**Hand-over after the visit: welding robot arm with torch**

The customer builds compact welding cells and sells them from a catalogue to small fabrication shops. They want a six-axis MIG/MAG welding robot arm, complete with torch, to put on their own pedestal. They expect to take 300 a year.

What it has to do:
- Carry 4 kg at the flange, torch included, and reach at least 1,300 mm from the upright axis to the wrist centre.
- Serve fixtures up to 150° to either side, and swing 180° between two of them within 2 s.
- Weld once round an upright tube of 120 mm without stopping.
- Run 1.2 mm wire at 200 A, 60 % duty.
- Return to a point within ±0.1 mm.

What it meets:
- Pedestal top 250 mm square, with clearance holes for four M16 screws from below on a 160 mm square, and two 12 mm dowels 160 mm apart on the centre line.
- Tool flange to ISO 9409-1-40-4-M6, since some shops fit their own torch.
- The cell's cabinet: six 200 V servo drives for 3.9 kW of motors in all.
- Wire, shielding gas at 1 bar and welding current, which arrive overhead from a boom.

The shops have spatter, grinding dust and operators who are not robot people. A knocked torch must stop the robot and go back to its place by itself. Nothing that can be touched on torch or arm may carry welding voltage. The arm must hold its position when the power fails. An operator must be able to change a worn torch neck with spanners.

They set the arm on its pedestal with a small workshop crane, so it may weigh 180 kg at most.

Cost aim: €12,000 to make, torch included, cabinet and welding source excluded. They said plainly that the last arm they looked at was good and too dear.

---

### What the loads come to

The worst pose is the arm stretched level. I estimate 26 kg for the upper arm, 20 kg for the elbow with its drives, 9 kg for forearm and wrist, and 4 kg for the tool, at 0.30, 0.62, 1.15 and 1.45 m from the shoulder axis J2. That gives 36.4 kg m × 9.81 = 357 N m. About the upright axis J1 the same masses make some 45 kg m².

For reach I take 150 mm from J1 to J2, a 600 mm upper arm, and a forearm of 685 mm set 105 mm above the elbow axis: 150 + 600 + √(685² + 105²) = 1,443 mm.

### Where hose, feeder and elbow motor go

| Question | Taken | Alternative | Why it loses |
|---|---|---|---|
| Torch hose | outside, over a solid wrist | through a hollow wrist | a 30 mm hose passes neither the 25 mm bore of the J4 reducer nor the 9 mm of J6; both grow, against the cost aim |
| Wire feeder | behind the elbow | beside the pedestal | saves J2 about 13 N m, but the hose must follow 445 + 600 + 693 mm of arm plus bends, against 1,298 mm in all |
| J3 motor | at the elbow | at the shoulder, with a parallel link | saves 4.7 kg × 0.6 m × 9.81 = 28 N m on J2, but adds a link and its joints, and restricts J3's 230° of travel |

The upper arm stands on one side of the shoulder, carried by the reducer's own bearings. The forearm's line lies about 110 mm beside it, so 33 kg twists it with 36 N m. It is therefore a closed box with 8 mm walls.

### Six axes, need against supply

| Axis | Needed, N m | Joint rated / peak | Motor × ratio | Brake holds |
|---|---|---|---|---|
| J1 | 154 to swing 180° in 2 s | 265 / 790 | 331 | 832 |
| J2 | 357 | 412 / 1,029 | 752 | 1,439 |
| J3 | 86 | 245 / 612 | 334 | 840 |
| J4 | 8 | 33 / 98 | 47 | 93 |
| J5 | 8 | 15 / 29 | 26 | 26 |
| J6 | 2.4 | 11 / 23 | 16 | 16 |

J5 carries 4 kg, 160 mm ahead and 60 mm off J6's line, and about 2.5 kg of wrist head at 40 mm.

J1 to J3 use cycloidal reducers of about 105:1, whose angular-contact pairs also serve as the joint bearings. The arm's weight tips J1's pair with about 440 N m, and a hard stop of J2 with its peak 1,029 N m or more; the supplier must confirm that rating. J4 to J6 use strain wave reducers with crossed roller bearings. At J2's 160°/s its motor turns 2,800 rpm of its 3,000.

Six M12 screws at 65 kN, on a 36 mm radius with friction 0.15, hold the upper arm with 2,100 N m, more than the J2 brake can apply.

J4's motor sits off the axis so that wires can pass through a 17 mm sleeve in the middle. Its helical pair, 34 and 50 teeth, reaches 13 m/s, so the 12 mm face is one axial pitch wide. J5's motor lies across the wrist box and drives by toothed belt.

Polyurethane buffers stop J1 to J3 just past their travel. J1's post and J2's pins may bend in a full-speed overrun, and are then renewed; that they still stop the arm is to be tested.

### A torch that gives way

A spring compressed 10 mm at 93 N/mm presses a rocker onto three balls on a 47 mm circle. It tips over the line between two balls, 11.75 mm from the middle: 930 N × 11.75 mm = 10.9 N m. The nozzle's mouth is 250 mm ahead, so about 44 N sideways moves it in the weakest direction, and about twice that where it must tip over a single ball. Straight back along the flange axis it takes up to 930 N; whether the neck bears that has to be worked out. The rocker then opens a switch, and the balls lead it back.

Its 7° of tilt give the nozzle 250 × tan 7° = 31 mm. From 140°/s J1 stops at best in 2.44² × 45 / (2 × 790) = 0.17 rad, or 245 mm at the wrist. Near fixtures the controller therefore holds the nozzle to 150 mm/s, so that the arm stops within the tilt, and within the mere 5 mm that the rocker gives when knocked straight back. If it reacts in 20 ms, the arm goes on 3 mm; J1 then brakes the wrist at 790 / 45 × 1.44 = 25 m/s², which adds 0.15² / (2 × 25) = 0.45 mm. The limit may cost cycle time, and no arm may weld before it is set and the reaction time measured.

### A torch that is dead outside

The conductor is a copper tube, 10 × 6 mm. At 200 A and 60 % duty it carries 155 A effective on 50 mm², or 3.1 A/mm²; at the root of its front thread 32 mm² remain, or 4.8 A/mm². A glass-fibre sleeve and air part it from a stainless jacket of 20 mm bore; the least air gap is about 1.6 mm, between tip holder and nozzle seat. Laminate insulates the contact socket from the torch body, the body from its holder, and the feeder from the elbow.

The neck plugs into the socket for current and gas. One union nut holds it and a pin sets its direction. Two flats on the torch body's collar, 36 mm across, take a second spanner up to 12 mm thick; without them hard tightening may unseat the collision mount.

### Pieces at 300 a year

This number pays for patterns but not for dies.

| Pieces | Material | Process |
|---|---|---|
| Column, base head | cast iron | sand cast, machined |
| Turret, upper arm | ductile iron | sand cast, machined |
| Elbow housing, forearm | aluminium A356 | sand cast, machined |
| Wrist support, head, lid; torch holder | aluminium 6061-T6 | milled |
| Guard plate, brackets, motor plate, base covers | steel S235 | laser cut, some bent |
| Elbow and wrist covers | aluminium 5052 | laser cut |
| J4 gears | 42CrMo4, 30 HRC | turned, finish-hobbed |
| Root ring, cable sleeve, tool flange, mount adapter, rocker | C45 | turned, drilled; the sleeve's bearing and seal track hardened and ground |
| Mount housing; mount lid | aluminium 7075; 42CrMo4 | turned, drilled |
| Torch body, socket, nut, tip holder | brass | turned |
| Torch neck; jacket | copper; stainless steel | tube, bent |
| Torch and feeder insulators | phenolic laminate | turned or milled |

Iron stays low and in the upper arm, where stiffness counts. From the elbow outward the castings are aluminium, because J2 lifts them. Castings have 1.2° of draft and 3 mm of machining stock.

Motors, reducers, belt, bearings, seals, feeder, conduit fittings and plugs are bought.

### Cables that survive the swing

A 48-pin socket for power and a 17-pin one for encoders sit behind the column. An 885 mm conduit loops from there to the turret, long enough to wind round at J1 ±170°. A second conduit climbs the upper arm behind a guard plate and arches over the elbow. Fine wires cross J5 through its hollow trunnion, clipped on both sides. Backup cells for the encoders sit behind the front cover.

### Building and servicing

Column, base head, J1 reducer and turret go up first, then the J2 drive and upper arm. Elbow, forearm with wrist, and collision mount are built on the bench. Harness and covers follow, then feeder, mount, torch body, hose and neck.

The belt is tensioned with only the side cover off. Three screws release the whole collision mount. A gauge or pin in both links of each joint resets its zero.

### Check against the brief

| Target | Verdict |
|---|---|
| 300 a year | met by process choice: patterns, bar and sheet, no dies |
| 4 kg payload | holding torque met on all six axes; tipping load on J1's bearings to be confirmed; torch and mount, about 2.5 kg estimated, to be weighed |
| Reach 1,300 mm | met, 1,443 mm |
| ±150° | met, ±170° |
| 180° in 2 s | met by calculation for a free swing, 1.7 s at rated torque; the 0.3 s left covers 45 mm at the 150 mm/s allowed near fixtures, and whether that is enough is to be tested |
| 120 mm tube in one pass | met on joint travel: a 140 mm tube takes one turn of J6, which has ±360°; hose wear to be tested |
| 200 A at 60 %, 1.2 mm wire | sections sized; temperature to be tested |
| Gas at 1 bar | 15.7 mm² is open round the liner in the neck, but the gas hose, 4 mm outside, is narrower; its pressure drop to be worked out, then flow tested |
| Supply from a boom | coupling at the feeder's lower end; the hose package's loop and its pull on J2 and J3 to be worked out |
| ±0.1 mm | to be tested |
| Pedestal | met; foot 208 mm square, holes as given |
| Tool flange | met: four M6 on a 40 mm circle, 25 mm bore, 50 mm outside |
| 200 V, 3.9 kW | met: 1 + 1.5 + 1 + 0.2 + 0.1 + 0.1 kW |
| Spatter and dust | not shown: the wrist covers are on liquid gasket, but the column's have none and the feed rolls lie open; gaskets and hood to be added, then tested |
| Holds without power | met, see brakes |
| Knocked torch | gives from 11 N m, by direction up to 22, straight back at up to 930 N; at 150 mm/s near fixtures the arm stops within the rocker's travel by calculation; missed at full swing, where the arm overruns the tilt: the cell must keep that path clear, which the buyer has yet to confirm, or the swing must slow, which with the arm stretched costs the 2 s; stopping distance and return to be tested |
| No live surfaces | missed at the wire feeder, whose case, open rolls and foot screws can be live and need a cover before release: an insulating hood round the whole feeder and over the four screw heads on the other side of its bracket, opened only with a tool; its openings for hose, plug and supply coupling, its clearance as J3 turns, and its weight, to be added at J2 and J3, have still to be worked out; torch met by layout, insulation to be tested |
| Neck change with spanners | to be tested: one nut, and two flats on the torch body for a second spanner, which keeps the tightening off the collision mount; wire position afterwards also to be tested |
| 180 kg | met, 160 kg estimated; slinging to be worked out, as most of the arm stands above its four M12 lifting holes |
| €12,000 | not costed: quotes for drives, castings and machining are needed before release; served by the solid wrist, sand castings, cut sheet and hobbed gears without grinding |

The model still lacks the feeder's insulating hood and the gaskets of the column's covers.

Weak spots still open:
- The torch stands off the flange axis, so its hose meets the forearm when J5 tips about 45° toward it. J6 must first turn the torch aside, which the controller must enforce.
- With J4 and J6 both at their ends the hose bends tightly, which shortens its life; the controller must bar that pairing.
- The base conduit swings out about 380 mm behind the column; the buyer has still to say whether the cell has room.
- The forearm's root screws need a long ball-end bit.

design.py (build123d, millimetres) builds the pieces and their assembly, and ends with product, the parts list, where each made piece names the folder of its shop programs. Its other words: bodies: what moves as one, the first standing still; joins: how the copies of a body hold; joints: a tree, each at 0 in the pose drawn; after: joints that move first; couples: gears, screws, belts and cables; order: each copy with the way it comes from, and how far; show: about six seconds of the product at work; stands: false if it is held, hung or bolted down; mounted: what a wall, door or bench holds; yearly: how many are made in a year; spec: the ratings, loads, sizes and flows of such a product; drives: what moves each axis; tools: tool points with their payload; unit: two parts of one bought reducer or screw; harnesses: wires and cables with their ends, holds and runs, cut to length; tolerances: datums, sizes and fits that matter, by piece. Part 1 of 4:

FILE: design.py
"""Six-axis MIG/MAG welding robot with collision mount, torch and wire feeder."""
import functools
import math
from collections import namedtuple

from build123d import *


# A face is named by the way it looks ("+Y") and its level on that axis; places on it are (y, z), (x, z) or (x, y).
Holes = namedtuple("Holes", "way level spots d depth kind head", defaults=("clear", None))  # head: counterbore (d, depth)
Pocket = namedtuple("Pocket", "way level depth corners")  # corners: (u, v, radius)
Round = namedtuple("Round", "outside inside edge", defaults=((), 0.5))  # (diameter, level) rising; edge: chamfer
Plate = namedtuple("Plate", "t corners holes windows flange angle flange_holes", defaults=((), (), None, 90, ()))  # holes: (d, spots)
Pad = namedtuple("Pad", "at angle corners")  # cast on a wall: (x, z), where the wall looks, and (along it, y, radius)
Servo = namedtuple("Servo", "frame body length flange pilot pilot_h pcd screw shaft shaft_h key plugs")
Cycloid = namedtuple("Cycloid", "d pilot carrier front flange length pcd screw out_screw out_spots")
Wave = namedtuple("Wave", "d output pilot front flange pcd screw")
Groove = namedtuple("Groove", "d start end")  # in a bore
Buffer = namedtuple("Buffer", "d h screw seat")
Hub = namedtuple("Hub", "x r inner outer recess floor")
WAYS = {"+X": (1, 0, 0), "-X": (-1, 0, 0), "+Y": (0, 1, 0), "-Y": (0, -1, 0), "+Z": (0, 0, 1), "-Z": (0, 0, -1)}
PITCH = {3: 0.5, 4: 0.7, 5: 0.8, 6: 1, 8: 1.25, 10: 1.5, 12: 1.75, 16: 2}
FINE_PITCH, BEND_R = 0.5, {3: 3, 4: 4, 5: 5, 6: 8}  # of the switch's thread; inner radius by thickness


def polar(r, angles, at=(0, 0)):
    return [(at[0] + r * math.cos(math.radians(a)), at[1] + r * math.sin(math.radians(a))) for a in angles]


def ring(count, pcd, start=0, at=(0, 0)):
    return polar(pcd / 2, [start + 360 * k / count for k in range(count)], at)


def grid(us, vs):
    return [(u, v) for u in us for v in vs]


def shifted(spots, at):
    return [(u + at[0], v + at[1], *rest) for u, v, *rest in spots]


def oblong(u0, u1, v0, v1, r=0):
    return [(u0, v0, r), (u1, v0, r), (u1, v1, r), (u0, v1, r)]


def steps(start, *lands):
    """A stepped profile from (diameter, level at which it ends)."""
    levels = [start, *(end for _, end in lands)]
    return [point for (d, end), begin in zip(lands, levels) for point in ((d, begin), (d, end))]


def slot(u0, u1, v, wide):
    return oblong(u0, u1, v - wide / 2, v + wide / 2, wide / 2 - 0.1)


def upright(corners):
    return [(v, u, r) for u, v, r in corners]


# ---- Axes
SHOULDER_OUT, SHOULDER_UP, ARM_LENGTH, ELBOW_UP, FOREARM_LENGTH, FLANGE_OUT = 150, 445, 600, 105, 685, 88
POSE = {"J1": -38, "J2": -28, "J3": 2, "J4": 0, "J5": 26, "J6": 0}
RANGE = {"J1": (-170, 170), "J2": (-90, 155), "J3": (-145, 85), "J4": (-170, 170), "J5": (-135, 135), "J6": (-360, 360)}
# The torch stands off the flange's axis, so its tail meets the forearm when J5 tips far toward it: the hose from 45 degrees, the sleeve at 79.
# J5 therefore runs from end to end once J6 has turned the torch beside the fork; away from the torch it has all its travel at once
TORCH_ASIDE = 90
J2_AT, J3_AT, J4_AT, CENTRE = (SHOULDER_OUT, SHOULDER_UP), (ARM_LENGTH, 0), (0, ELBOW_UP), [(0, 0)]
DRAFT, STOCK, PAD_H, LEAD_IN, SLIP = 1.2, 3, 2.5, 0.6, 0.04  # of castings; chamfer of seats; what comes off a spigot
DOWEL_GRIP, DOWEL_PLAY = 0.02, 0.03  # reamed under size in the piece that keeps a dowel, over size in the one that lifts off
ZERO_KEY, ZERO_DEEP, ZERO_PIN = 5, 3, 4  # an axis stands at zero when a gauge enters the slots, or the pin holes, of both its links

# ---- Motors and reducers
SERVO_130 = Servo(130, 120, 166, 12, 110, 6, 145, 8, 19, 40, 6, (23, 17))
SERVO_100 = Servo(100, 94, 138, 10, 95, 6, 115, 6, 19, 40, 6, (23, 17))
SERVO_60 = Servo(60, 60, 110, 7, 50, 3, 70, 5, 14, 30, 5, (12, 12))
SERVO_40 = Servo(40, 40, 97, 8, 30, 2.5, 46, 4, 8, 20, 0, None)
PLUG = {23: (26, 55), 17: (21, 48), 12: (15, 36)}  # thread: across, long
MOTOR_SEAMS, SEAM_WIDE, SEAM_DEEP = (0.14, 0.77, 0.9), 1, 0.5  # between flange, stator, brake and encoder cap, as shares of the length
RV_42 = Cycloid(159, 133, 112, 26, 20, 64.5, 147, 6, 12, polar(36, (44, 76, 164, 196, 284, 316)))
RV_25 = Cycloid(133, 113, 94, 21, 19, 62, 123, 5, 10, polar(34, (-35, 0, 35, 145, 180, 215)))
WAVE_25 = Wave(110, 84, 85, 16, 22, 102, 4)  # hollow type
WAVE_17 = Wave(62, 42, 48, 14, 10, 56, 3)  # flat type
CYCLOID_RATIO, WAVE_RATIO, INPUT_GEAR_D, INPUT_GEAR_END = 105, {"J4": 50, "J5": 80, "J6": 50}, 28, 8
CORD, CORD_ROOM, THIN_CORD, THIN_CORD_ROOM = 2, 1.55, 1.5, 1.15  # O-rings, squeezed by 23 %
BUFFER = Buffer(32, 26, 10, 15)
# Each buffer of J2 is a sleeve on a ductile pin, which stands in a bore of the turret; the screw only keeps the pin in.
STOP_PIN_D, STOP_PIN_SUNK, STOP_PIN_SEAT, STOP_PIN_H = 22, 26, 19, 24
STOP_PIN = Round(steps(-STOP_PIN_SUNK, (STOP_PIN_D - SLIP, STOP_PIN_H)), steps(-STOP_PIN_SUNK, (9, STOP_PIN_SEAT), (14, STOP_PIN_H)))
J1_POST_AT, J1_POST_D, J1_POST_LONG, J1_BOSS_D, J1_BUFFER_D, J1_BUFFER_H = (-22, 128), 16, 55, 60, 30, 20  # at full speed the post bends, and is renewed

# ---- Column and base head
COLUMN_HALF, COLUMN_R, COLUMN_H, COLUMN_WALL, COLUMN_FLOOR, COLUMN_ROOF = 104, 40, 230, 22, 30, 200
PAD_HALF, PAD_OUT, SPIGOT_D, SHEET = 63, 111, 156, 3
FRONT_PAD, REAR_PAD, COVER_Z, EARTH_AT = (62, 224), (22, 214), 122, (-25, 168)
EARTH_FACE, EARTH_WASHER = COLUMN_WALL - COLUMN_HALF, 0.7
FRONT_WINDOW, REAR_WINDOW = oblong(-42, 42, 86, 158, 10), oblong(-46, 46, 33, 196, 6)
COLUMN_CUTS = {
    "foot screws": Holes("-Z", 0, grid((-80, 80), (-80, 80)), 16, 24, "tap"),  # from below, through a pedestal's top or a floor plate
    "foot dowels": Holes("-Z", 0, grid((-80, 80), (0,)), 12, 16, "ream"),  # 12 H7
    "spigot seat": Holes("+Z", COLUMN_H, CENTRE, SPIGOT_D, COLUMN_H - COLUMN_ROOF + 1, "seat"),
    "head screws": Holes("+Z", COLUMN_H, grid((-72, 72), (-72, 72)), 12, 21, "tap"),
    "cover screws": Holes("-Y", -PAD_OUT, grid((-52, 52), (COVER_Z - 42, COVER_Z + 42)), 5, 11, "tap"),
    "earth screw": Holes("-Y", -PAD_OUT, [EARTH_AT], 6, PAD_OUT - COLUMN_HALF + COLUMN_WALL, "tap through"),
    "plate screws": Holes("+Y", PAD_OUT, grid((-54, 54), (34, 118, 202)), 5, 11, "tap"),
}
BASE_HALF, BASE_TOP, LUG_HALF, LUG_AT, LUG_BOTTOM, J1_FACE = 133, 262, 33, 105, 205, 288
J1_SEAT = J1_FACE - RV_42.front - RV_42.flange
BASE_CUTS = {
    "case room": Holes("+Z", BASE_TOP, CENTRE, RV_42.d + 2, BASE_TOP - J1_SEAT, "room"),
    "case seat": Holes("+Z", J1_SEAT, CENTRE, RV_42.pilot, 20, "seat"),
    "case screws": Holes("+Z", J1_SEAT, ring(16, RV_42.pcd, 11.25), 6, 12, "tap"),
    "head screws": Holes("+Z", BASE_TOP, COLUMN_CUTS["head screws"].spots, 13.5, BASE_TOP - COLUMN_H, head=(20, 13)),
    "lifting holes": Holes("+Z", BASE_TOP, grid((-LUG_AT - 5, LUG_AT + 5), (-LUG_AT - 5, LUG_AT + 5)), 12, BASE_TOP - LUG_BOTTOM, "port"),
    "stop post": Holes("+Z", BASE_TOP, [J1_POST_AT], J1_POST_D - DOWEL_GRIP, BASE_TOP - COLUMN_H + 2 * STOCK, "ream"),
    "zero slot": Pocket("+Z", BASE_TOP, ZERO_DEEP, upright(slot(-BASE_HALF - 3, -84, 0, ZERO_KEY))),
    "grease port": Holes("-Z", LUG_BOTTOM, CENTRE, 8, J1_SEAT - 20 - LUG_BOTTOM, "tap through"),
}
FRONT_COVER = Plate(SHEET, oblong(-62, 62, COVER_Z - 54, COVER_Z + 54, 4),
                    [(5.5, [*COLUMN_CUTS["cover screws"].spots, (0, COVER_Z)]), (5, grid((-15, 15), (COVER_Z - 14, COVER_Z, COVER_Z + 14)))])
GLAND_AT, POWER_AT, SIGNAL_AT, BOARD_Z, BOARD_SIZE, SPACER_H = (0, 168), (-17, 63), (31, 63), 112, (84, 44, 1.6), 10
POWER_HOLES, SIGNAL_HOLES = (grid((-half, half), (-half, half)) for half in (49.2 / 2, 22.6 / 2))  # flanges of shell size 36 to MIL-DTL-5015, and of M23
SOCKET_FLANGE, POWER_FLANGE, POWER_SHELL_D, INSERT_D, INSERT_KEY_AT = 3, 63.5, 57, 48, (0, 25.5)
BOARD_HOLES, GLAND_HOLES = grid((-38, 38), (-18, 18)), grid((-30, 30), (0,))
GLAND_SCREWS = shifted(GLAND_HOLES, GLAND_AT)
CONNECTOR_PLATE = Plate(SHEET, oblong(-62, 62, 25, 211, 4),
                        [(5.5, COLUMN_CUTS["plate screws"].spots + GLAND_SCREWS), (36, [GLAND_AT]), (18.5, [SIGNAL_AT]), (INSERT_D + 0.5, [POWER_AT])])
CONNECTOR_CUTS = {
    "spacers": Holes("+Z", SHEET, shifted(BOARD_HOLES, (0, BOARD_Z)), 4.2, SHEET),
    "power screws": Holes("-Z", 0, shifted(POWER_HOLES, POWER_AT), 4, SHEET, "tap through"),
    "signal screws": Holes("-Z", 0, shifted(SIGNAL_HOLES, SIGNAL_AT), 3, SHEET, "tap through"),
}
CELLS = grid((-16, 0, 16), (18,))
CONDUIT_D, CLAMP_BORE, CLAMP_H, CLAMP_SPAN = 35, 36, 44, 50

# ---- Turret; rows are (x, y0, y1, z0, z1, corner radius)
TURRET_PART, TURRET_BOTTOM, TURRET_TOP, TAIL_TOP, TURRET_CLIP_Y = 22, 285, 395, 350, -56
BARREL_R, J2_MOTOR_FACE, BARREL_FACE, J2_FACE = 87, 20, 76, 96
TURRET_ROWS = [(-186, -36, 36, 312, 353, 8), (-150, -40, 46, 301, 353, 10), (-110, -52, 64, 291, 362, 16), (-60, -76, 80, 282, 398, 26),
               (0, -90, 86, 282, 398, 30), (55, -76, 78, 282, 398, 26), (115, -26, 72, 290, 385, 14), (150, 2, 68, 294, 370, 12)]
SHOULDER_WALL = [(30, 330, 0), (60, 286, 0), (184, 296, 10), (184, 335, 60), (224, 420, 0), (75, 465, 0), (58, 397, 25)]
J1_LUG, J1_LUG_HALF, TURRET_FOOT_D = [(101, 300, 0), (106, BASE_TOP + 3, 4), (150, BASE_TOP + 3, 4), (162, 300, 0)], 6, 204
TURRET_POCKETS = [[(-140, 314, 6), (-62, 300, 8), (-62, 366, 8), (-140, 331, 6)], oblong(66, 132, 322, 350, 9)]
J1_PORT_AT, J1_PORT_FACE = (0, 342), -87
J2_SEAT = J2_FACE - RV_42.front - RV_42.flange
TAIL_CLAMP_X, TAIL_BEND_Y, TAIL_FOOT, SIDE_CLAMP_AT, SHOULDER_FACE = -170, 71, 48, (28, -112), 73
J2_BUFFERS = {"front": ((118, 333), 71), "rear": ((50, 374), 77)}  # place and face; the arm's flanks meet them at J2 +159 and -91 degrees
TAIL_CLAMP_H, TAIL_CLAMP_DIP, TAIL_CLAMP_TURN, SIDE_CLAMP_TURN = 51, 20, 6, 25  # the base loop leaves the tail sloping down
CLAMP_SCREWS, NOSE_PAD = grid((0,), (-CLAMP_SPAN / 2, CLAMP_SPAN / 2)), Pad((196, 360), -25, oblong(-18, 18, 10, 62, 10))
TURRET_CUTS = {
    "motor face": Pocket("+Z", TURRET_TOP + 12, 12, oblong(-90, 54, -85, 85, 11)),
    "tail face": Pocket("+Z", TAIL_TOP + 25, 25, oblong(-200, -118, -70, 80, 11)),
    "foot": Holes("-Z", TURRET_BOTTOM - 2 * STOCK, CENTRE, TURRET_FOOT_D, 2 * STOCK, "room"),
    "carrier seat": Holes("-Z", TURRET_BOTTOM, CENTRE, RV_42.carrier, J1_FACE - TURRET_BOTTOM, "seat"),
    "J1 zero slot": Pocket("-Z", TURRET_BOTTOM, ZERO_DEEP, slot(78, 116, 0, ZERO_KEY)),
    "J1 motor seat": Holes("+Z", TURRET_TOP, CENTRE, SERVO_100.pilot, 9, "seat"),
    "grease room": Holes("+Z", TURRET_TOP - 9, CENTRE, 93, 56, "room"),
    "gear way": Holes("-Z", J1_FACE, CENTRE, 32, 43, "room"),
    "carrier screws": Holes("-Z", J1_FACE, RV_42.out_spots, 13, 42),
    "J1 motor screws": Holes("+Z", TURRET_TOP, ring(4, SERVO_100.pcd, 45), 6, 12, "tap"),
    "barrel face": Holes("+Y", BARREL_FACE + 6, [J2_AT], 2 * BARREL_R + 2, 6, "room"),
    "J2 motor face": Holes("-Y", J2_MOTOR_FACE - 80, [J2_AT], 2 * BARREL_R + 2, 80, "room"),
    "case room": Holes("+Y", BARREL_FACE, [J2_AT], RV_42.d + 2, BARREL_FACE - J2_SEAT, "room"),
    "case seat": Holes("+Y", J2_SEAT, [J2_AT], RV_42.pilot, 20, "seat"),
    "case screws": Holes("+Y", J2_SEAT, ring(16, RV_42.pcd, 11.25, J2_AT), 6, 12, "tap"),
    "J2 motor seat": Holes("-Y", J2_MOTOR_FACE, [J2_AT], SERVO_130.pilot, 11, "seat"),
    "J2 motor screws": Holes("-Y", J2_MOTOR_FACE, ring(4, SERVO_130.pcd, 45, J2_AT), 8, 16, "tap"),
    **{f"{which} buffer face": Holes("+Y", face + 8, [at], BUFFER.d + 6, 8, "room") for which, (at, face) in J2_BUFFERS.items()},
    **{f"{which} pin seat": Holes("+Y", face, [at], STOP_PIN_D, STOP_PIN_SUNK, "seat") for which, (at, face) in J2_BUFFERS.items()},
    **{f"{which} buffer screw": Holes("+Y", face - STOP_PIN_SUNK, [at], 8, 17, "tap") for which, (at, face) in J2_BUFFERS.items()},
    "J2 zero slot": Pocket("+Y", BARREL_FACE, ZERO_DEEP, shifted(slot(BARREL_R - 10, BARREL_R + 4, 0, ZERO_KEY), J2_AT)),
    "J1 port mouth": Holes("-Y", J1_PORT_FACE - 3, [J1_PORT_AT], 16, 3, "seat"),
    "J1 grease port": Holes("-Y", J1_PORT_FACE, [J1_PORT_AT], 8, 43, "port"),
    "J2 grease port": Holes("+Z", SHOULDER_UP + BARREL_R, [(SHOULDER_OUT, 30)], 8, 26, "port", (14, 2)),
    "clamp screws": Holes("+Z", TAIL_TOP, ring(2, CLAMP_SPAN, 90 + TAIL_CLAMP_TURN, (TAIL_CLAMP_X, 0)), 5, 13, "tap"),
    "clip screw": Holes("+Z", TURRET_TOP, [(0, TURRET_CLIP_Y)], 4, 8, "tap"),
    "bracket screws": Holes("+Z", TAIL_TOP, grid((-146, -130), (32,)), 5, 11, "tap"),
}
# A bent plate lies at x < 0 and bends up at x = 0; its flange is given as (height past the bend, y, radius)
TAIL_BRACKET = Plate(5, [(0, -154, 0), (-TAIL_FOOT, -154, 4), (-TAIL_FOOT, -121, 4), (0, -121, 0)], [(5.5, [(y - TAIL_BEND_Y, x) for x, y in TURRET_CUTS["bracket screws"].spots])], (),
                     [(0, -154, 0), (14, -154, 8), (48, -142, 6), (48, -130, 6), (25, -80, 6), (3, -80, 6), (3, -121, 1.5), (0, -121, 0)],
                     55, [(5.5, ring(2, CLAMP_SPAN, 90 + SIDE_CLAMP_TURN, SIDE_CLAMP_AT))])

# ---- Upper arm
ARM_PART, J3_FACE, GUARD_Y = 104, 83, 174
J2_HUB, J3_HUB = ARM_HUBS = Hub(0, 77, 78, 140, 102, 112), Hub(ARM_LENGTH, 69, 70, 136, 95, 117)
# Rows are (x, inner face, outer face, half width, radius of the inner edges, width and depth of the outer bevels)
ARM_ROWS = [(10, 79, 138, 72, 9, 16, 20), (45, 79, 138, 66, 9, 16, 20), (100, 79, 138, 54, 10, 12, 18), (190, 79, 138, 47, 11, 9, 16), (215, 83, 138, 43, 11, 8, 16),
            (360, 86, 138, 39, 11, 7, 16), (480, 80, 137, 40, 11, 7, 16), (540, 74, 136, 50, 10, 10, 18), (575, 79, 136, 67, 8, 14, 20), (608, 87, 136, 72, 6, 16, 21),
            (646, 91, 134, 61, 5, 15, 20), (677, 92, 118, 46, 5, 6, 8)]
HUB_BEVEL, BEVEL_R = (19, 22), 7  # width and depth at the shoulder hub; the bevels' edges
ARM_CHANNEL, ARM_CHANNEL_FLOOR = oblong(62, 530, -17, 17, 9), 130
ARM_WALL, ARM_ROOM, ARM_WINDOWS, ARM_WINDOW = 8, (88, 515), (125, 290, 455), oblong(-18, 18, -14, 14, 13)  # a closed box; its core is held through the windows
GUARD_X, STRAP_X, BOSS_D, BOSS_FOOT_D, GUARD_SPACER_H = 312, 138, 15, 22, 22
GUARD_SCREWS, GUARD_BANDS, GUARD_TIES, GUARD_SLOTS = ((GUARD_X - out, GUARD_X + out) for out in (155, 139, 178, 87))
BAND_WIDE, BAND_T, CONDUIT_Y = 12, 0.5, GUARD_Y - CONDUIT_D / 2
ARM_LUG, LUG_FACE = [(486, -39, 3), (517, -42.5, 3), (517, -16, 3), (486, -16, 3)], 68  # it meets the elbow's buffer at J3 +86 degrees
ARM_BUFFER_AT, ARM_BUFFER_SEAT = (521, 55), [(482, 30, 0), (508, 72, 19), (536, 72, 19), (570, 44, 0), (560, 30, 0)]  # on the inner side; the elbow's back meets it at J3 -147 degrees
ARM_CUTS = {
    **{f"J{k} hub face": Holes("-Y", inner - 6, [(x, 0)], 2 * r + 14, 6, "room") for k, (x, r, inner, *_) in enumerate(ARM_HUBS, 2)},
    "J2 case room": Holes("-Y", ARM_HUBS[0][2], CENTRE, RV_42.pilot + 3, 15, "room"),
    "J2 carrier seat": Holes("-Y", J2_FACE - 3, CENTRE, RV_42.carrier, 3, "seat"),
    "J3 case room": Holes("-Y", ARM_HUBS[1][2], [J3_AT], RV_25.pilot + 3, 10, "room"),
    "J3 carrier seat": Holes("-Y", J3_FACE - 3, [J3_AT], RV_25.carrier, 3, "seat"),
    **{f"J{k} O-ring room": Holes("-Y", face, [at], 40.2, CORD_ROOM, "room") for k, face, at in ((2, J2_FACE, (0, 0)), (3, J3_FACE, J3_AT))},  # keeps grease from the screw holes
    **{f"J{k} screw face": Holes("+Y", hub.floor + 8, [(hub.x, 0)], hub.recess - 8, 8, "room") for k, hub in enumerate(ARM_HUBS, 2)},
    "J2 screws": Holes("-Y", J2_FACE, RV_42.out_spots, 13, J2_HUB.floor - J2_FACE),
    "J3 screws": Holes("-Y", J3_FACE, shifted(RV_25.out_spots, J3_AT), 11, J3_HUB.floor - J3_FACE),
    **{f"J{k} grease port": Holes("+Y", hub.floor, [(hub.x, 0)], 8, hub.floor - face + 1, "port") for k, hub, face in ((2, J2_HUB, J2_FACE), (3, J3_HUB, J3_FACE))},
    "J3 buffer face": Holes("-Y", LUG_FACE - 4, [ARM_BUFFER_AT], BUFFER.d + 4, 4, "room"),
    "J3 buffer screw": Holes("-Y", LUG_FACE, [ARM_BUFFER_AT], BUFFER.screw, 23, "tap"),
    **{f"J{k} zero slot": Pocket("-Y", inner, ZERO_DEEP, upright(slot(-r - 4, 14 - r, x, ZERO_KEY))) for k, (x, r, inner, *_) in enumerate(ARM_HUBS, 2)},
    "tooling holes": Holes("+Y", ARM_CHANNEL_FLOOR, grid(ARM_WINDOWS[::2], (-6, 6)), 6.5, ARM_WALL + 4, "sunk", (7.5, 0.5)),
    "guard screws": Holes("+Y", GUARD_Y - GUARD_SPACER_H, grid(GUARD_SCREWS, (-28, 28)), 5, 13, "tap"),
}
GUARD_END = [(164, 42, 7), (164, 16, 3), (174, 16, 1), (174, 12, 1), (182, 12, 1), (182, 16, 1), (188, 16, 4)]  # from its middle
GUARD_SIDE = [*((GUARD_X - x, z, r) for x, z, r in reversed(GUARD_END)), (GUARD_X, 32, 900), *shifted(GUARD_END, (GUARD_X, 0))]
GUARD_PLATE = Plate(SHEET, [(x, -z, r) for x, z, r in GUARD_SIDE] + GUARD_SIDE[::-1], [(5.5, ARM_CUTS["guard screws"].spots)],
                    [*(oblong(x - 3, x + 3, -16, 16, 1) for x in GUARD_SLOTS),
                     *(shifted(oblong(-BAND_WIDE / 2 - 1, BAND_WIDE / 2 + 1, -2, 2, 0.8), at) for at in grid(GUARD_BANDS, (-CONDUIT_D / 2 - 2, CONDUIT_D / 2 + 2)))])

# ---- Elbow
ELBOW_PART, ELBOW_REAR, ELBOW_FRONT, ELBOW_SIDE, EAR_FACE, GROMMET_FACE = 22, 56, 146, 63, -112, 54
J3_BARREL_R, J3_MOTOR_FACE, J3_BARREL_FACE, J4_FACE, NECK_ROOT = 74, 2, 68, 142, 158
ELBOW_ROWS = [(52, -68, 58, 56, 194, 26), (95, -74, 61, 36, 193, 36), (132, -85, 85, 13, 191, 60), (151, -85, 85, 13, 191, 60)]
ELBOW_WEB = [(-20, 40, 0), (36, -64, 0), (142, 14, 8), (120, 150, 0), (62, 188, 14), (8, 70, 0)]
ELBOW_CHIN = [(52, 6, 50, -50, 30, 10), (90, -14, 58, -26, 60, 16), (140, -48, 50, 13, 70, 22)]
ELBOW_EAR, CHIN_PAD = oblong(104, 142, 48, 128, 8), Pad((115, -7), -52, oblong(-15, 15, -12, 32, 10))
FEEDER_LUG, FEEDER_LUG_TOP = [(-56, -36, 0), (-56, 36, 0), (-109, 29, 9), (-109, -29, 9)], 30  # behind the J3 barrel
LUG_MIDDLE, LUG_SCREW_R, LUG_SCREW_ANGLES = -90, 18, (65, 115, 245, 295)
ELBOW_POCKET = [(78, -20, 6), (118, 12, 8), (96, 42, 8), (62, 50, 6)]
# The J4 pair runs at up to 13 m/s: helical, with one pitch of overlap across its width
MODULE, HELIX, PINION_TEETH, WHEEL_TEETH, BACKLASH, GEAR_FROM, GEAR_TO = 1.25, 19, 34, 50, 0.06, 74, 86
FACE_MODULE = MODULE / math.cos(math.radians(HELIX))
SLEEVE_BEARING, SLEEVE_BEARING_X = (20, 32, 7), 62.5  # 6804, beside the rear seal
J4_MOTOR_ANGLE = 120
J4_MOTOR_AT = polar(FACE_MODULE * (PINION_TEETH + WHEEL_TEETH) / 2, [J4_MOTOR_ANGLE], J4_AT)[0]
J3_SEAT, J4_SEAT = J3_FACE - RV_25.front - RV_25.flange, J4_FACE - WAVE_25.front - WAVE_25.flange
CABLE_WAY, FITTING_OUT, J3_BUFFER_AT, ELBOW_CLIP_AT, CLIP_H, CLIP_REACH = (34, 165), 29, (99, 51), (34, ELBOW_UP), {14: 16, 12: 18, 5: 10}, 12
ELBOW_CUTS = {
    "rear face": Pocket("-X", ELBOW_REAR - 6, 6, oblong(-82, 18.5, 78, 208, 11)),
    "barrel face": Holes("+Y", J3_BARREL_FACE + 4, CENTRE, 2 * J3_BARREL_R + 2, 4, "room"),
    "case room": Holes("+Y", J3_BARREL_FACE, CENTRE, RV_25.d + 2, J3_BARREL_FACE - J3_SEAT, "room"),
    "case seat": Holes("+Y", J3_SEAT, CENTRE, RV_25.pilot, 24, "seat"),
    "case screws": Holes("+Y", J3_SEAT, ring(16, RV_25.pcd, 11.25), 5, 13, "tap"),
    "J3 motor face": Holes("-Y", J3_MOTOR_FACE - 8, CENTRE, 134, 8, "room"),
    "J3 motor seat": Holes("-Y", J3_MOTOR_FACE, CENTRE, SERVO_100.pilot, 18, "seat"),
    "J3 motor screws": Holes("-Y", J3_MOTOR_FACE, ring(4, SERVO_100.pcd, 45), 6, 12, "tap"),
    "buffer face": Holes("+Y", ELBOW_SIDE + 13, [J3_BUFFER_AT], BUFFER.d + 4, 14, "room"),
    "buffer screw": Holes("+Y", ELBOW_SIDE - 1, [J3_BUFFER_AT], BUFFER.screw, 23, "tap"),
    "zero slot": Pocket("+Y", J3_BARREL_FACE, ZERO_DEEP, slot(J3_BARREL_R - 10, J3_BARREL_R + 4, 0, ZERO_KEY)),
    "seal seat": Holes("+X", ELBOW_FRONT, [J4_AT], WAVE_25.d, ELBOW_FRONT - J4_SEAT, "seat"),
    "J4 seat": Holes("+X", J4_SEAT, [J4_AT], WAVE_25.pilot, 12, "seat"),
    "gear room": Holes("+X", J4_SEAT - 12, [J4_AT], 76, 24, "room"),
    "J4 screws": Holes("+X", J4_SEAT, ring(12, WAVE_25.pcd, 15, J4_AT), 4, 10, "tap"),
    "cable way": Holes("+X", ELBOW_FRONT, [CABLE_WAY], 22, 104),
    "plate screws": Holes("+X", ELBOW_FRONT, polar(78, (100, 140, 180, 220, 255, 290, 325), J4_AT) + polar(63, (200, 250, 305), J4_AT), 4, 9, "tap"),
    "guard screws": Holes("+X", ELBOW_FRONT, grid((72,), (96, 120)), 4, 11, "tap"),
    "fitting screws": Holes("+X", ELBOW_FRONT, polar(26, (-90, 150), CABLE_WAY)[1:] + [(52, 136)], 4, 11, "tap"),
    "J4 motor seat": Holes("-X", ELBOW_REAR, [J4_MOTOR_AT], SERVO_60.pilot, 32, "seat"),
    "J4 O-ring room": Holes("-X", ELBOW_REAR, [J4_MOTOR_AT], SERVO_60.pilot + 3.8, THIN_CORD_ROOM, "room"),
    "J4 motor screws": Holes("-X", ELBOW_REAR, ring(4, SERVO_60.pcd, 45, J4_MOTOR_AT), 5, 8, "tap"),  # they stop short of the gear room
    "grommet face": Holes("-X", GROMMET_FACE - 10, [CABLE_WAY], 30, 10, "room"),
    "sleeve seal seat": Holes("-X", ELBOW_REAR, [J4_AT], 32, 5, "seat"),
    "sleeve bearing seat": Holes("+X", J4_SEAT - 36, [J4_AT], SLEEVE_BEARING[1] - 0.02, J4_SEAT - 36 - SLEEVE_BEARING_X, "seat"),  # N7
    "sleeve way": Holes("-X", ELBOW_REAR + 5, [J4_AT], 28, 3, "room"),
    "J4 grease ports": Holes("-X", ELBOW_REAR, grid((-27,), (92, 110)), 8, 12, "tap through"),
    "J3 grease port": Holes("-X", FEEDER_LUG[-1][0], [(ELBOW_PART - 2, 0)], 8, 56, "port", (14, 3)),
    "lug face": Pocket("-Y", J3_MOTOR_FACE - 4, 4, oblong(-120, -50, -44, 44, 11)),
    "lug screws": Holes("-Y", J3_MOTOR_FACE, polar(LUG_SCREW_R, LUG_SCREW_ANGLES, (LUG_MIDDLE, 0)), 6, 17, "tap"),
    "ear screws": Holes("-Y", EAR_FACE, grid((114, 132), (84, 116)), 6, 15, "tap"),
    "clip face": Holes("-Y", ELBOW_PART - 4, [(ELBOW_CLIP_AT[0], ELBOW_UP - 6)], 26, 2, "room"),
    "clip screw": Holes("-Y", ELBOW_PART - 2, [(ELBOW_CLIP_AT[0], ELBOW_UP - CLIP_REACH)], 4, 8, "tap"),
}
FRONT_PLATE = Plate(SHEET, oblong(-85, 85, 14, 190, 60), [(93, [J4_AT]), (26, [CABLE_WAY]), (4.5, [p for n in ("plate screws", "guard screws", "fitting screws") for p in ELBOW_CUTS[n].spots])],
                    [slot(-62, -50, ELBOW_UP, ZERO_KEY)])
GUARD_BEND_Y, FEEDER_BEND, FEEDER_PLATE, FEEDER_LEAN = 85, 30, 6, 25
CONDUIT_GUARD = Plate(4, [(0, -128, 0), (-28, -128, 4), (-28, -104, 4), (-20, -85, 4), (0, -85, 0)], [(4.5, [(y - GUARD_BEND_Y, -z) for y, z in ELBOW_CUTS["guard screws"].spots])],
                      flange=[(0, -128, 0), (22, -128, 6), (36, -176, 4), (48, -176, 4), (46, -85, 8), (0, -85, 0)])
# The wire feeder hangs low behind the J3 barrel with its outlet up and leaning toward the wrist. Its sizes run from the outlet: x along the wire, z away from its foot
FEEDER_Y, OUTLET_AT, FEEDER_HALF, FEEDER_CASE = -50, (54, 0, 56), 30, oblong(-150, 0, -46, 42, 16)
FEEDER_FOOT, FEEDER_SOCKET, FEED_ROLLS, FEED_MOTOR_AT, FEED_MOTOR_D = grid((-28, 28), (-12, 12)), (17, -31), grid((-96, -56), (-16, 16)), (-59, -22), 56
# The feeder carries the welding current: a plate and four bushes of laminate part it and its screws from the robot
INSULATOR, INSULATOR_T, FEEDER_BUSH_D, FEEDER_BUSH_END, WASHER_T = oblong(-40, 40, -24, 24, 4), 4, 9, -FEEDER_PLATE - 3, 1.6
INSULATOR_CUTS = {"bushes": Holes("+Z", INSULATOR_T, FEEDER_FOOT, FEEDER_BUSH_D + 0.5, INSULATOR_T)}
FEEDER_BUSH = Round(steps(FEEDER_BUSH_END, (16, -FEEDER_PLATE), (FEEDER_BUSH_D, INSULATOR_T - 1)), steps(FEEDER_BUSH_END, (6.4, INSULATOR_T - 1)), 0.3)
ON_LUG = Pos(LUG_MIDDLE, 0, 0) * Rot(0, FEEDER_LEAN, 0) * Pos(-FEEDER_BEND, 0, 0)
ON_BRACKET, OUTLET = ON_LUG * Pos(-FEEDER_PLATE - BEND_R[FEEDER_PLATE], FEEDER_Y, 0) * Rot(0, -90, 0), Pos(OUTLET_AT)
FEEDER_BRACKET = Plate(FEEDER_PLATE, [(0, -40, 0), (-54, -27, 8), (-54, 27, 8), (0, 40, 0)],
                       [(6.6, polar(LUG_SCREW_R, [angle + FEEDER_LEAN for angle in LUG_SCREW_ANGLES], (-FEEDER_BEND, 0)))],
                       flange=[(0, -40, 0), (62, -40, 8), (62, 40, 8), (0, 40, 0)],
                       flange_holes=[(FEEDER_BUSH_D + 0.5, [(J3_MOTOR_FACE - FEEDER_PLATE - BEND_R[FEEDER_PLATE] - FEEDER_Y - y, x) for x, y in FEEDER_FOOT])])
HOLLOW_SHAFT_D, HOLLOW_BORE, HOLLOW_END, ROOT_RING_D, NECK_PCD = 40, 25, 84, 90, 49
J4_WHEEL = Round(steps(GEAR_FROM, (round(FACE_MODULE * WHEEL_TEETH + 2 * MODULE, 1), GEAR_TO)), steps(GEAR_FROM, (HOLLOW_BORE, HOLLOW_END), (HOLLOW_SHAFT_D, GEAR_TO)))
WHEEL_CUTS = {"screws": Holes("-Z", GEAR_FROM, ring(4, 33, 45), 3.4, HOLLOW_END - GEAR_FROM)}
J4_PINION = Round(steps(62, (28, GEAR_FROM), (round(FACE_MODULE * PINION_TEETH + 2 * MODULE, 1), GEAR_TO)), steps(62, (SERVO_60.shaft, GEAR_TO)))
PINION_CUTS = {"set screw": Holes("-X", -14, [(0, 68)], 4, 8, "tap through")}
COLLAR_END = J4_FACE + CORD_ROOM + 3  # an O-ring behind the sleeve's collar seals it and turns it with the forearm
TRACK_D, TRACK_FROM, BEARING_FLOAT = SLEEVE_BEARING[0] - 0.01, 54, 0.5  # g6, hardened and ground for seal and bearing; a cone leads it through the lip
TRACK_TO = SLEEVE_BEARING_X + SLEEVE_BEARING[2] + BEARING_FLOAT  # the shoulder keeps the bearing in its seat, clear of the wheel's screws
CABLE_SLEEVE = Round([(19, TRACK_FROM - 2), *steps(TRACK_FROM, (TRACK_D, TRACK_TO), (22, J4_FACE + CORD_ROOM), (32 - 0.1, COLLAR_END))], steps(TRACK_FROM - 2, (17, COLLAR_END)))
ROOT_RING = Round(steps(J4_FACE - 6, (ROOT_RING_D, NECK_ROOT)), steps(J4_FACE - 6, (WAVE_25.output, J4_FACE), (32, COLLAR_END), (24, NECK_ROOT)))
RING_CUTS = {
    "output screws": Holes("+Z", NECK_ROOT, ring(10, 77, 18), 4.5, NECK_ROOT - J4_FACE, head=(7.5, 4.5)),
    "neck screws": Holes("-Z", J4_FACE, ring(6, NECK_PCD, 30), 6.6, NECK_ROOT - J4_FACE, head=(11, 7)),
    "dowels": Holes("+Z", NECK_ROOT, polar(NECK_PCD / 2, (0, 120)), 5 + DOWEL_PLAY, 7, "ream"),
    "zero slot": Pocket("+Z", NECK_ROOT, ZERO_DEEP, slot(-ROOT_RING_D / 2 - 4, 8 - ROOT_RING_D / 2, 0, ZERO_KEY)),
}

# ---- Forearm and wrist, from the wrist centre
ROOT_X, NECK_R, BOX_HALF, NOSE_X, CROTCH_X, BOX_REAR = NECK_ROOT - FOREARM_LENGTH, 34, 43, 41, -100, -190
NEAR_FACE, FAR_FACE, CHEEK_IN, HEAD_HALF, J5_FACE = 66, -56, 37, 35, 29
BELT_FLOOR, J5_MOTOR_X, CHANNEL_FLOOR, BEARING = J5_FACE + WAVE_17.front, -142.5, -47, (25, 37, 7)  # belt 363-3M; bearing 6805
WAVE_ROOM, WAVE_T, J5_ZERO_AT = 1.5, 0.3, (36, 0)  # the bearing's outer ring slides in its seat, against a wave washer
ROOT_R = 32  # the raw neck draws in at its root, so that the heads of the ring's screws pass it on every casting
NECK_ROW, ROOT_ROW = ((-r, r, -r, r, r - 1) for r in (NECK_R, ROOT_R))
BOX_ROW = (FAR_FACE - STOCK, NEAR_FACE + STOCK, -BOX_HALF, BOX_HALF, 3)
FOREARM_ROWS = [(ROOT_X - 4, *ROOT_ROW), (ROOT_X + 30, *ROOT_ROW), (-400, *NECK_ROW), (-350, *NECK_ROW), (-295, -39, 39, -36, 36, 24),
                (-250, -57, 52, -41, 41, 9), (-200, *BOX_ROW), (BOX_REAR, *BOX_ROW)]
FOREARM_ROOM = [(ROOT_X - 40, -17, 17, -17, 17, 16), (ROOT_X + 24, -17, 17, -17, 17, 16), (ROOT_X + 64, -25, 25, -25, 25, 24), (-345, -27, 27, -27, 27, 26),
                (-290, -31, 31, -29, 29, 20), (-240, -46, 33, -34, 34, 8), (CROTCH_X - 9, -46, 33, -34, 34, 8)]
COVER_SCREWS = grid((-30, -83, -135), (-36.5, 36.5)) + grid((-180, 29), (-24, 24))
SUPPORT_SCREWS, SUPPORT_DOWELS = grid((-122, -166, -228), (-27, 27)), [(-146, 27), (-202, -27)]
JACK_Y, JACK_BEND_X, JACK_LENGTH, JACK_POST_X = 52.5, -114, 20, -90
FOREARM_CUTS = {
    "cheek face": Pocket("-Y", CHEEK_IN - STOCK - 1, STOCK + 1, oblong(CROTCH_X + 6, 55, -56, 56, 11)),
    "belt room": Pocket("+Y", NEAR_FACE, NEAR_FACE - BELT_FLOOR, [(-174, -31.5, 6), (31.5, -31.5, 31), (31.5, 31.5, 31), (-174, 31.5, 6)]),
    "motor window": Pocket("+Y", BELT_FLOOR, 12, oblong(-170, -118, -21, 21, 6)),
    "J5 seat": Holes("+Y", BELT_FLOOR, CENTRE, WAVE_17.pilot, 10, "seat"),
    "J5 screws": Holes("+Y", BELT_FLOOR, ring(12, WAVE_17.pcd, 15), 3, BELT_FLOOR - CHEEK_IN, "tap through"),
    "plate screws": Holes("+Y", BELT_FLOOR, grid((-161, -124), (-26, 26)), 4, 9, "tap"),
    "jack post": Holes("+Y", BELT_FLOOR, [(JACK_POST_X, 0)], 5 - DOWEL_GRIP, BELT_FLOOR - CHEEK_IN + 2, "ream"),
    "zero hole": Holes("+Y", NEAR_FACE, [J5_ZERO_AT], ZERO_PIN, NEAR_FACE - CHEEK_IN + 2, "ream"),  # under the cover
    "cover screws": Holes("+Y", NEAR_FACE, COVER_SCREWS, 4, 8, "tap"),
    "support screws": Holes("-Y", FAR_FACE, SUPPORT_SCREWS, 5, 11.5, "tap through"),
    "support dowels": Holes("-Y", FAR_FACE, SUPPORT_DOWELS, 5 - DOWEL_GRIP, 7, "ream"),
    "neck screws": Holes("-X", ROOT_X, RING_CUTS["neck screws"].spots, 6, 14, "tap"),
    "neck dowels": Holes("-X", ROOT_X, RING_CUTS["dowels"].spots, 5 - DOWEL_GRIP, 7, "ream"),
}
FAR_WINDOW = oblong(-237, -114, -21.5, 21.5, 8)
CHEEK = [(BOX_REAR, -BOX_HALF, 0), (NOSE_X - 17, -BOX_HALF, 14), (NOSE_X, -24, 14), (NOSE_X, 24, 14), (NOSE_X - 17, BOX_HALF, 14), (BOX_REAR, BOX_HALF, 0)]
COVER_NOSE = [(22, -41, 12), (38, -23, 12), (38, 23, 12), (22, 41, 12)]
SIDE_COVER = Plate(2, [(-187, -28, 4), (-174, -41, 4), *COVER_NOSE, (-174, 41, 4), (-187, 28, 4)], [(4.5, COVER_SCREWS)])
SUPPORT = [(-242, -41, 12), *COVER_NOSE, (-242, 41, 12)]
SUPPORT_COVER_SCREWS = grid((-30, -110, -190), (-36.5, 36.5)) + grid((29,), (-24, 24)) + grid((-236,), (-16, 16))
SUPPORT_COVER = Plate(SIDE_COVER.t, SUPPORT, [(4.5, SUPPORT_COVER_SCREWS)])  # the plugs of the wrist box lie under it
WRIST_CLIP_X, CHANNEL_CLIP_X = -228, -36
SUPPORT_CUTS = {
    "joint face": Pocket("+Y", -CHEEK_IN, -CHEEK_IN - FAR_FACE, oblong(-256, CROTCH_X + 2, -56, 56, 11)),
    "channel": Pocket("-Y", -NEAR_FACE, NEAR_FACE + CHANNEL_FLOOR, [(-94, -22, 6), (22, -22, 21), (22, 22, 21), (-94, 22, 6)]),
    "cable groove": Pocket("-Y", -NEAR_FACE, 8.5, oblong(-160, -84, -7, 7, 6)),
    "window": Pocket("-Y", -NEAR_FACE, 11, oblong(-220, -146, -19, 19, 6)),
    "bearing seat": Holes("+Y", -CHEEK_IN, CENTRE, BEARING[1] + 0.02, BEARING[2] + WAVE_ROOM, "seat"),  # H7
    "cable way": Holes("+Y", -CHEEK_IN - BEARING[2] - WAVE_ROOM, CENTRE, 31, 3, "room"),
    "screws": Holes("-Y", -NEAR_FACE, SUPPORT_SCREWS, 5.5, NEAR_FACE + FAR_FACE, head=(10, 5.5)),
    "dowels": Holes("+Y", FAR_FACE, SUPPORT_DOWELS, 5 + DOWEL_PLAY, 7, "ream"),
    "cover screws": Holes("-Y", -NEAR_FACE, SUPPORT_COVER_SCREWS, 4, 9, "tap"),
    "box clip screw": Holes("+Y", FAR_FACE, [(WRIST_CLIP_X, -CLIP_REACH)], 4, 7, "tap"),
    "channel clip screw": Holes("-Y", CHANNEL_FLOOR, [(CHANNEL_CLIP_X, -CLIP_REACH)], 4, 7, "tap"),
}
SMALL_MOTOR_SCREWS = polar(SERVO_40.pcd / 2, (45, 225))
MOTOR_PLATE = Plate(SHEET, [(0, 7, 0), (-3, 7, 1), (-3, 30.5, 3), (-56, 30.5, 5), (-56, -30.5, 5), (-3, -30.5, 3), (-3, -7, 1), (0, -7, 0)],
                    [(SERVO_40.pilot + 0.3, [(J5_MOTOR_X - JACK_BEND_X, 0)]), (4.5, shifted(SMALL_MOTOR_SCREWS, (J5_MOTOR_X - JACK_BEND_X, 0)))],
                    [shifted(oblong(-4, 4, -2.25, 2.25, 2.2), (x - JACK_BEND_X, z)) for x, z in FOREARM_CUTS["plate screws"].spots],
                    [(0, -7, 0), (12, -7, 2), (12, 7, 2), (0, 7, 0)])
BELT_PITCH, BELT_FROM, BELT_TO, BELT_T, PULLEY_TEETH, GROOVE_D, GROOVE_DEPTH = 3, 58.5, 64.5, 1.2, 26, 2, 1.3  # HTD 3M
PULLEY_D, HUB_D, RIM_BORE, RIM_Y, PULLEY_SCREW_Y = round(PULLEY_TEETH * BELT_PITCH / math.pi - 0.76, 2), 28, 20, BELT_TO + 0.2, 55.9
BELT_PULLEY = Round(steps(53.5, (HUB_D, BELT_FROM - 0.2), (PULLEY_D, RIM_Y), (RIM_BORE - SLIP, 65.3)), steps(53.5, (SERVO_40.shaft, 65.3)), 0.2)
PULLEY_CUTS = {"set screw": Holes("+X", HUB_D / 2, [(0, PULLEY_SCREW_Y)], 3, HUB_D / 2 - 3, "tap through")}
HEAD_FRONT, LID_FACE, CUP_SEAT, CUP_FLOOR, CUP_D = 68, -31, 44, 52, 66
LEDGE_Y, HEAD_CLIP_AT, TRUNNION_BORE = -15, (8, 43), 19  # a clip on a ledge above the motor holds the J6 lead
J6_FACE = CUP_FLOOR + WAVE_17.flange + WAVE_17.front
HEAD_BACK = [(45, 60, 6), (-55, 60, 5), (-63, 44, 6), (-63, -28, 6), (-51, -40, 6)]
HEAD_SIDE = [(HEAD_FRONT, -40, 3), (HEAD_FRONT, 38, 4), *HEAD_BACK]
LID = [(44, -40, 2), (44, 60, 2), *HEAD_BACK[1:]]
LID_SCREWS, LID_DOWELS = grid((-46, 36), (-35, 55)) + [(-5, 55), (-5, -35)], [(-26, 55), (18, -35)]
J5_OUT_SCREWS, J6_OUT_SCREWS = ring(6, 30), ring(6, 16.5)
J6_SCREWS, CUP_SCREWS = polar(WAVE_17.pcd / 2, (15, 75, 105, 165, 195, 255, 285, 345)), polar(WAVE_17.pcd / 2, (135, 315))

HEAD_CUTS = {
    "lid step": Pocket("-Y", -HEAD_HALF, HEAD_HALF + LID_FACE, oblong(-78, 44.5, -54, 74, 11)),
    "ledge": Pocket("-Y", LID_FACE, LEDGE_Y - LID_FACE, oblong(-56, 33, -30, 50, 11)),
    "motor room": Pocket("-Y", LEDGE_Y, 36, oblong(-56, 33, -30, 25, 11)),
    "plug room": Pocket("-Y", LEDGE_Y, 36, oblong(-56, 0, 0, 50, 11)),
    "clip screw": Holes("-Y", LEDGE_Y, shifted([HEAD_CLIP_AT], (0, -CLIP_REACH)), 4, 7, "tap"),
    "output seat": Holes("+Y", HEAD_HALF, CENTRE, WAVE_17.output, HEAD_HALF - J5_FACE, "seat"),
    "output screws": Holes("-Y", LID_FACE + 52, J5_OUT_SCREWS, 4.5, 8, head=(8, 4)),
    "cup seat": Holes("+X", HEAD_FRONT, CENTRE, CUP_D, HEAD_FRONT - CUP_SEAT, "seat"),
    "motor window": Pocket("+X", CUP_SEAT, 24, oblong(-20.5, 20.5, -20.5, 23.5, 5.5)),
    "J6 screws": Holes("+X", CUP_SEAT, J6_SCREWS, 3, 8, "tap"),
    "accessory hole": Holes("+Y", HEAD_HALF, [(55, 28)], 6, 9, "tap"),
    "accessory pin hole": Holes("+Y", HEAD_HALF, [(55, -19)], 5, 4, "flat"),
    "zero hole": Holes("+Y", HEAD_HALF, [J5_ZERO_AT], ZERO_PIN, 7, "ream"),
    "lid screws": Holes("-Y", LID_FACE, LID_SCREWS, 3, 7, "tap"),
    "lid dowels": Holes("-Y", LID_FACE, LID_DOWELS, 3 - DOWEL_GRIP, 6, "ream"),
}
TRUNNION_D = BEARING[0] + 0.01  # m5
TRUNNION = [(TRUNNION_D - 1, -CHEEK_IN - BEARING[2]), (TRUNNION_D, 0.5 - CHEEK_IN - BEARING[2]), (TRUNNION_D, -CHEEK_IN), (28, -CHEEK_IN), (28, -HEAD_HALF)]
LID_CUTS = {
    "cable way": Holes("-Y", TRUNNION[0][1], CENTRE, TRUNNION_BORE, 14, "seat"),
    "screws": Holes("-Y", -HEAD_HALF, LID_SCREWS, 3.4, 4, head=(6, 2)),
    "dowels": Holes("-Y", -HEAD_HALF, LID_DOWELS, 3 + DOWEL_PLAY, 6, "ream"),
}
MOUNT_D, FLANGE_D = 70, 50
J6_CUP = Round(steps(CUP_SEAT, (CUP_D - SLIP, HEAD_FRONT + 0.5), (MOUNT_D, 80)), steps(CUP_SEAT, (SERVO_40.pilot, CUP_FLOOR), (WAVE_17.d, 80)))
CUP_CUTS = {
    "J6 screws": Holes("-Z", CUP_SEAT, J6_SCREWS, 3.4, CUP_FLOOR - CUP_SEAT),
    "cup screws": Holes("-Z", CUP_SEAT, CUP_SCREWS, 3, CUP_FLOOR - CUP_SEAT, "tap through"),
    "motor screws": Holes("+Z", CUP_FLOOR, SMALL_MOTOR_SCREWS, 4.5, CUP_FLOOR - CUP_SEAT, head=(8, 4.5)),
    "key way": Holes("+X", CUP_D / 2, [(0, CUP_FLOOR - 3)], 3.4, 18.5),  # to the screw of the clamp hub
    "zero slot": Pocket("+Z", J6_CUP.outside[-1][1], ZERO_DEEP, upright(slot(MOUNT_D / 2 - 8, MOUNT_D / 2 + 4, 0, ZERO_KEY))),
}
# Tool flange to ISO 9409-1-40-4-M6. Its solid web, on liquid gasket, shuts the grease in the J6 reducer
TOOL_FLANGE = Round(steps(J6_FACE - 2, (FLANGE_D, FLANGE_OUT)), steps(J6_FACE - 2, (WAVE_17.output, J6_FACE), (0, FLANGE_OUT - 8), (25, FLANGE_OUT)))
FLANGE_CUTS = {
    "output screws": Holes("+Z", FLANGE_OUT - 8, J6_OUT_SCREWS, 4.5, 4),
    "tool screws": Holes("+Z", FLANGE_OUT, ring(4, 40, 45), 6, FLANGE_OUT - J6_FACE + 2, "tap through"),
    "dowel": Holes("+Z", FLANGE_OUT, [(0, 20)], 6, 7, "ream"),  # 6 H7
}

# ---- Collision mount
# A spring presses the rocker, which carries the torch, forward with three balls into the lid. It gives way from 11 N m, and tilts by 7 degrees or goes in by 5 mm.
MOUNT_REAR, MOUNT_FLOOR, MOUNT_FRONT, MOUNT_END, MOUNT_BORE, POST_WAY = 82, 102, 136, 141, 57, 25
ROCKER_REAR, ROCKER_FRONT, BALL_D, BALLS = 108.5, 135, 6, ring(3, 47, 30)
SPRING_FROM, SPRING_TO, SPRING_D, SPRING_FREE, SPRING_RATE = 101, 129, 25, 38, 93  # N/mm: 930 N as fitted
SWITCH_LONG, LEAD_X, LEAD_ANGLE, LEAD_SOCKET, PLUG_X, PLUG_ANGLE = 18, 98.5, 20, (-4.5, 7), 125, 60
# The mount is built, set and tested on the bench. It sits on an adapter on the flange, and three cone-point screws, a little ahead of their sinks, draw it onto the shoulder
MOUNT_SEAM, ADAPTER_D, ADAPTER_END, SKIRT_END, LOCK_X, LOCK_DRAW, LOCK_ANGLES = 87, 58, 94.7, 95, 91, 0.3, (50, 170, 290)
MOUNT_ADAPTER = Round(steps(MOUNT_REAR, (MOUNT_D, MOUNT_SEAM), (ADAPTER_D - 2 * SLIP, ADAPTER_END)), steps(MOUNT_REAR, (FLANGE_D + SLIP, FLANGE_OUT), (25, ADAPTER_END)))
ADAPTER_CUTS = {
    "tool screws": Holes("+Z", ADAPTER_END, FLANGE_CUTS["tool screws"].spots, 6.6, ADAPTER_END - FLANGE_OUT, head=(11, 3.4)),
    "dowel": Holes("+Z", ADAPTER_END, FLANGE_CUTS["dowel"].spots, 6 - DOWEL_GRIP, ADAPTER_END - FLANGE_OUT + 2, "ream"),
    "zero slot": Pocket("-Z", MOUNT_REAR, ZERO_DEEP, slot(-MOUNT_D / 2 - 4, 8 - MOUNT_D / 2, 0, ZERO_KEY)),
}
SINK_CUTS = {"sink": Holes("+X", ADAPTER_D / 2, [(0, LOCK_X - LOCK_DRAW)], 1.5, 3, "sunk", (5, 1.75))}
LOCK_CUTS = {"lock screw": Holes("+X", MOUNT_D / 2, [(0, LOCK_X)], 5, 7, "tap through")}
MOUNT_HOUSING = Round(steps(MOUNT_SEAM, (MOUNT_D, MOUNT_FRONT)), steps(MOUNT_SEAM, (ADAPTER_D, SKIRT_END), (12, SPRING_FROM), (SPRING_D, MOUNT_FLOOR), (MOUNT_BORE, MOUNT_FRONT)), 0.3)
HOUSING_CUTS = {
    "dowel": Holes("-Z", SKIRT_END, FLANGE_CUTS["dowel"].spots, 6 + DOWEL_PLAY, MOUNT_FLOOR - SKIRT_END + 2, "ream"),
    "post way": Pocket("+Z", MOUNT_FRONT, MOUNT_FRONT - MOUNT_FLOOR, oblong(-POST_WAY / 2, POST_WAY / 2, 16, 46, 8)),
    "lid screws": Holes("+Z", MOUNT_FRONT, ring(6, 62), 3, 15, "tap"),  # driven while a bench press holds the lid down on the spring
}
LEAD_CUTS = {"lead way": Holes("+Y", MOUNT_D / 2, [(0, LEAD_X)], 3, 30), "socket": Holes("+Y", MOUNT_D / 2, [(0, LEAD_X)], 5, 5, "fine")}
PLUG_CUTS = {"grease port": Holes("+Y", MOUNT_D / 2, [(0, PLUG_X)], 4, 7, "tap through")}
MOUNT_ROCKER = Round(steps(ROCKER_REAR, (49, 130), (55, ROCKER_FRONT)),
                     [(SPRING_D + 6, ROCKER_REAR), (SPRING_D, SPRING_TO - 3), (SPRING_D, SPRING_TO), (5, SPRING_TO), (5, ROCKER_FRONT)], 0.3)
ROCKER_CUTS = {"ball pockets": Holes("+Z", ROCKER_FRONT, BALLS, BALL_D + 0.1, 3.5, "flat")}
# The screw in the lid holds the rocker's switch closed, 0.2 mm past its click: one degree of tilt, whichever way, opens it, and it stays open
MOUNT_LID = Round(steps(MOUNT_FRONT, (MOUNT_D, MOUNT_END)), steps(MOUNT_FRONT, (6, MOUNT_END)), 0.2)
MOUNT_LID_CUTS = {
    "screws": Holes("+Z", MOUNT_END, HOUSING_CUTS["lid screws"].spots, 3.4, MOUNT_END - MOUNT_FRONT, head=(6, 3)),
    "ball seats": Holes("-Z", MOUNT_FRONT, BALLS, 5.5, 2.75, "cone"),
}
POST_SEAL, POST_SEAL_Z = Plate(8, [(99, -16, 4), (139, -16, 4), (139, 16, 4), (103, 16, 2), (103, 7, 2), (99, 7, 1.5)], windows=[oblong(112, 130, -7.5, 7.5)]), 32.5  # keeps spatter out of the post's way

# ---- Torch, along its axis from the middle of the post
POST_FOOT, POST_H, POST_HALF, POST_LONG, POST_PLAY, POST_GRIP, TORCH_TILT = (114.5, 21), 76, 8, 14, 0.04, 29.5, 9
TORCH_D, HOLDER_RING_D, HOLDER_REAR, BUSH_D, SHANK_D = 46, 45, -44, 36, 30
POST_SCREWS = grid((-2, 8.5), (0,))
POST_SEAT_CUTS = {
    "post slot": Pocket("+Z", 12 - POST_H, 12, oblong(-16, 30, -POST_HALF, POST_HALF, 5.5)),
    "post screws": Holes("+Z", -POST_H, POST_SCREWS, 4, 7, "tap through"),
}
HOLDER_CUTS = {
    "bore": Holes("+X", POST_LONG, CENTRE, BUSH_D, POST_LONG - HOLDER_REAR + 1, "seat"),
    "heel": Pocket("-X", -POST_LONG, 8, oblong(-20, 20, -POST_H - 10, 19 - POST_H, 8)),  # leaves the post room to swing back
    "post screws": Holes("-Z", -POST_H, POST_SCREWS, 4.5, POST_GRIP),
    "screw wells": Holes("+Z", TORCH_D / 2, POST_SCREWS, 7.5, TORCH_D / 2 + POST_H - POST_GRIP, "flat"),
    "sight hole": Holes("+X", POST_LONG, [(0, POST_GRIP + 3 - POST_H)], 5, 4, "flat"),
    "set screws": Holes("+Y", TORCH_D / 2, grid((-26, 2), (0,)), 4, 6, "tap through"),
}
# Only nipple, contact socket, neck, tip holder and tip are live: laminate, the glass sleeve and the ceramic bush part them from all that can be touched,
# and the torch bush parts that again from the robot. The neck plugs into the socket for current and gas, and the union nut alone holds it
NECK_D, NECK_BORE, JACKET_D, JACKET_BORE, NECK_REAR, JACKET_REAR, BODY_REAR, SOCKET_REAR = 10, 6, 22, 20, -4, 27, -58, -64
NECK_KNEE, NECK_BEND, JACKET_BEND_R, JACKET_END = 148, 22, 70, 42
NECK_BEND_R, NECK_END, NECK_THREAD, NECK_BUSH_END = 25, 25, 10, 52  # the conductor's front leg is short enough to pass through the jacket when both are bent
CONTACT_SOCKET = Round(steps(SOCKET_REAR, (16 - 0.1, 19), (17.8, 22)), steps(SOCKET_REAR, (12, SOCKET_REAR + 17), (7, NECK_REAR - 2), (NECK_D + 0.2, 22)), 0.4)
BAND_GROOVE, GAS_GROOVE = Groove(NECK_D + 1, -1, 13), Groove(NECK_D + 2 * THIN_CORD_ROOM, 16, 18)
SOCKET_INSULATOR = Round(steps(SOCKET_REAR + 1, (20 - 0.1, 16), (JACKET_D - 0.1, 24.5)), steps(SOCKET_REAR + 1, (16, 19), (18, 24.5)), 0.4)
NECK_BUSH = Round(steps(JACKET_REAR - 2, (JACKET_D - 0.5, JACKET_REAR), (JACKET_BORE - 0.3, NECK_BUSH_END)), steps(JACKET_REAR - 2, (NECK_D + 0.2, NECK_BUSH_END)), 0.3)
KEY, KEY_SEAT, KEY_ROOM, KEY_H = 4, 2.5, 2.2, 7.5  # an insulating key stands in the body, through the bush, in the holder's keyway
KEY_OUTLINE = slot(-36, -16, 0, KEY)
TORCH_BUSH = Round(steps(HOLDER_REAR + 1, (BUSH_D - SLIP, POST_LONG), (TORCH_D, 17)), steps(HOLDER_REAR + 1, (SHANK_D, 17)))
BUSH_CUTS = {"key slot": Pocket("-Y", -BUSH_D / 2, (BUSH_D - SHANK_D) / 2 + 1, upright(KEY_OUTLINE))}
SLEEVE_SCREW_X = -51  # a set screw stands in a groove of the body; with it out, the sleeve slides back along the hose and bares the nipple
TORCH_BODY = Round(steps(BODY_REAR, (SHANK_D - 0.1, SLEEVE_SCREW_X - 2.5), (26, SLEEVE_SCREW_X + 2.5), (SHANK_D - 0.1, 17), (44, 29), (33.5, 32), (36, 42)), steps(BODY_REAR, (20, 16), (JACKET_D + SLIP, 42)), 0.7)
HOSE_SLEEVE = Round([(38, -110), (TORCH_D, -104), (TORCH_D, HOLDER_REAR)], steps(-110, (SHANK_D, HOLDER_REAR)))
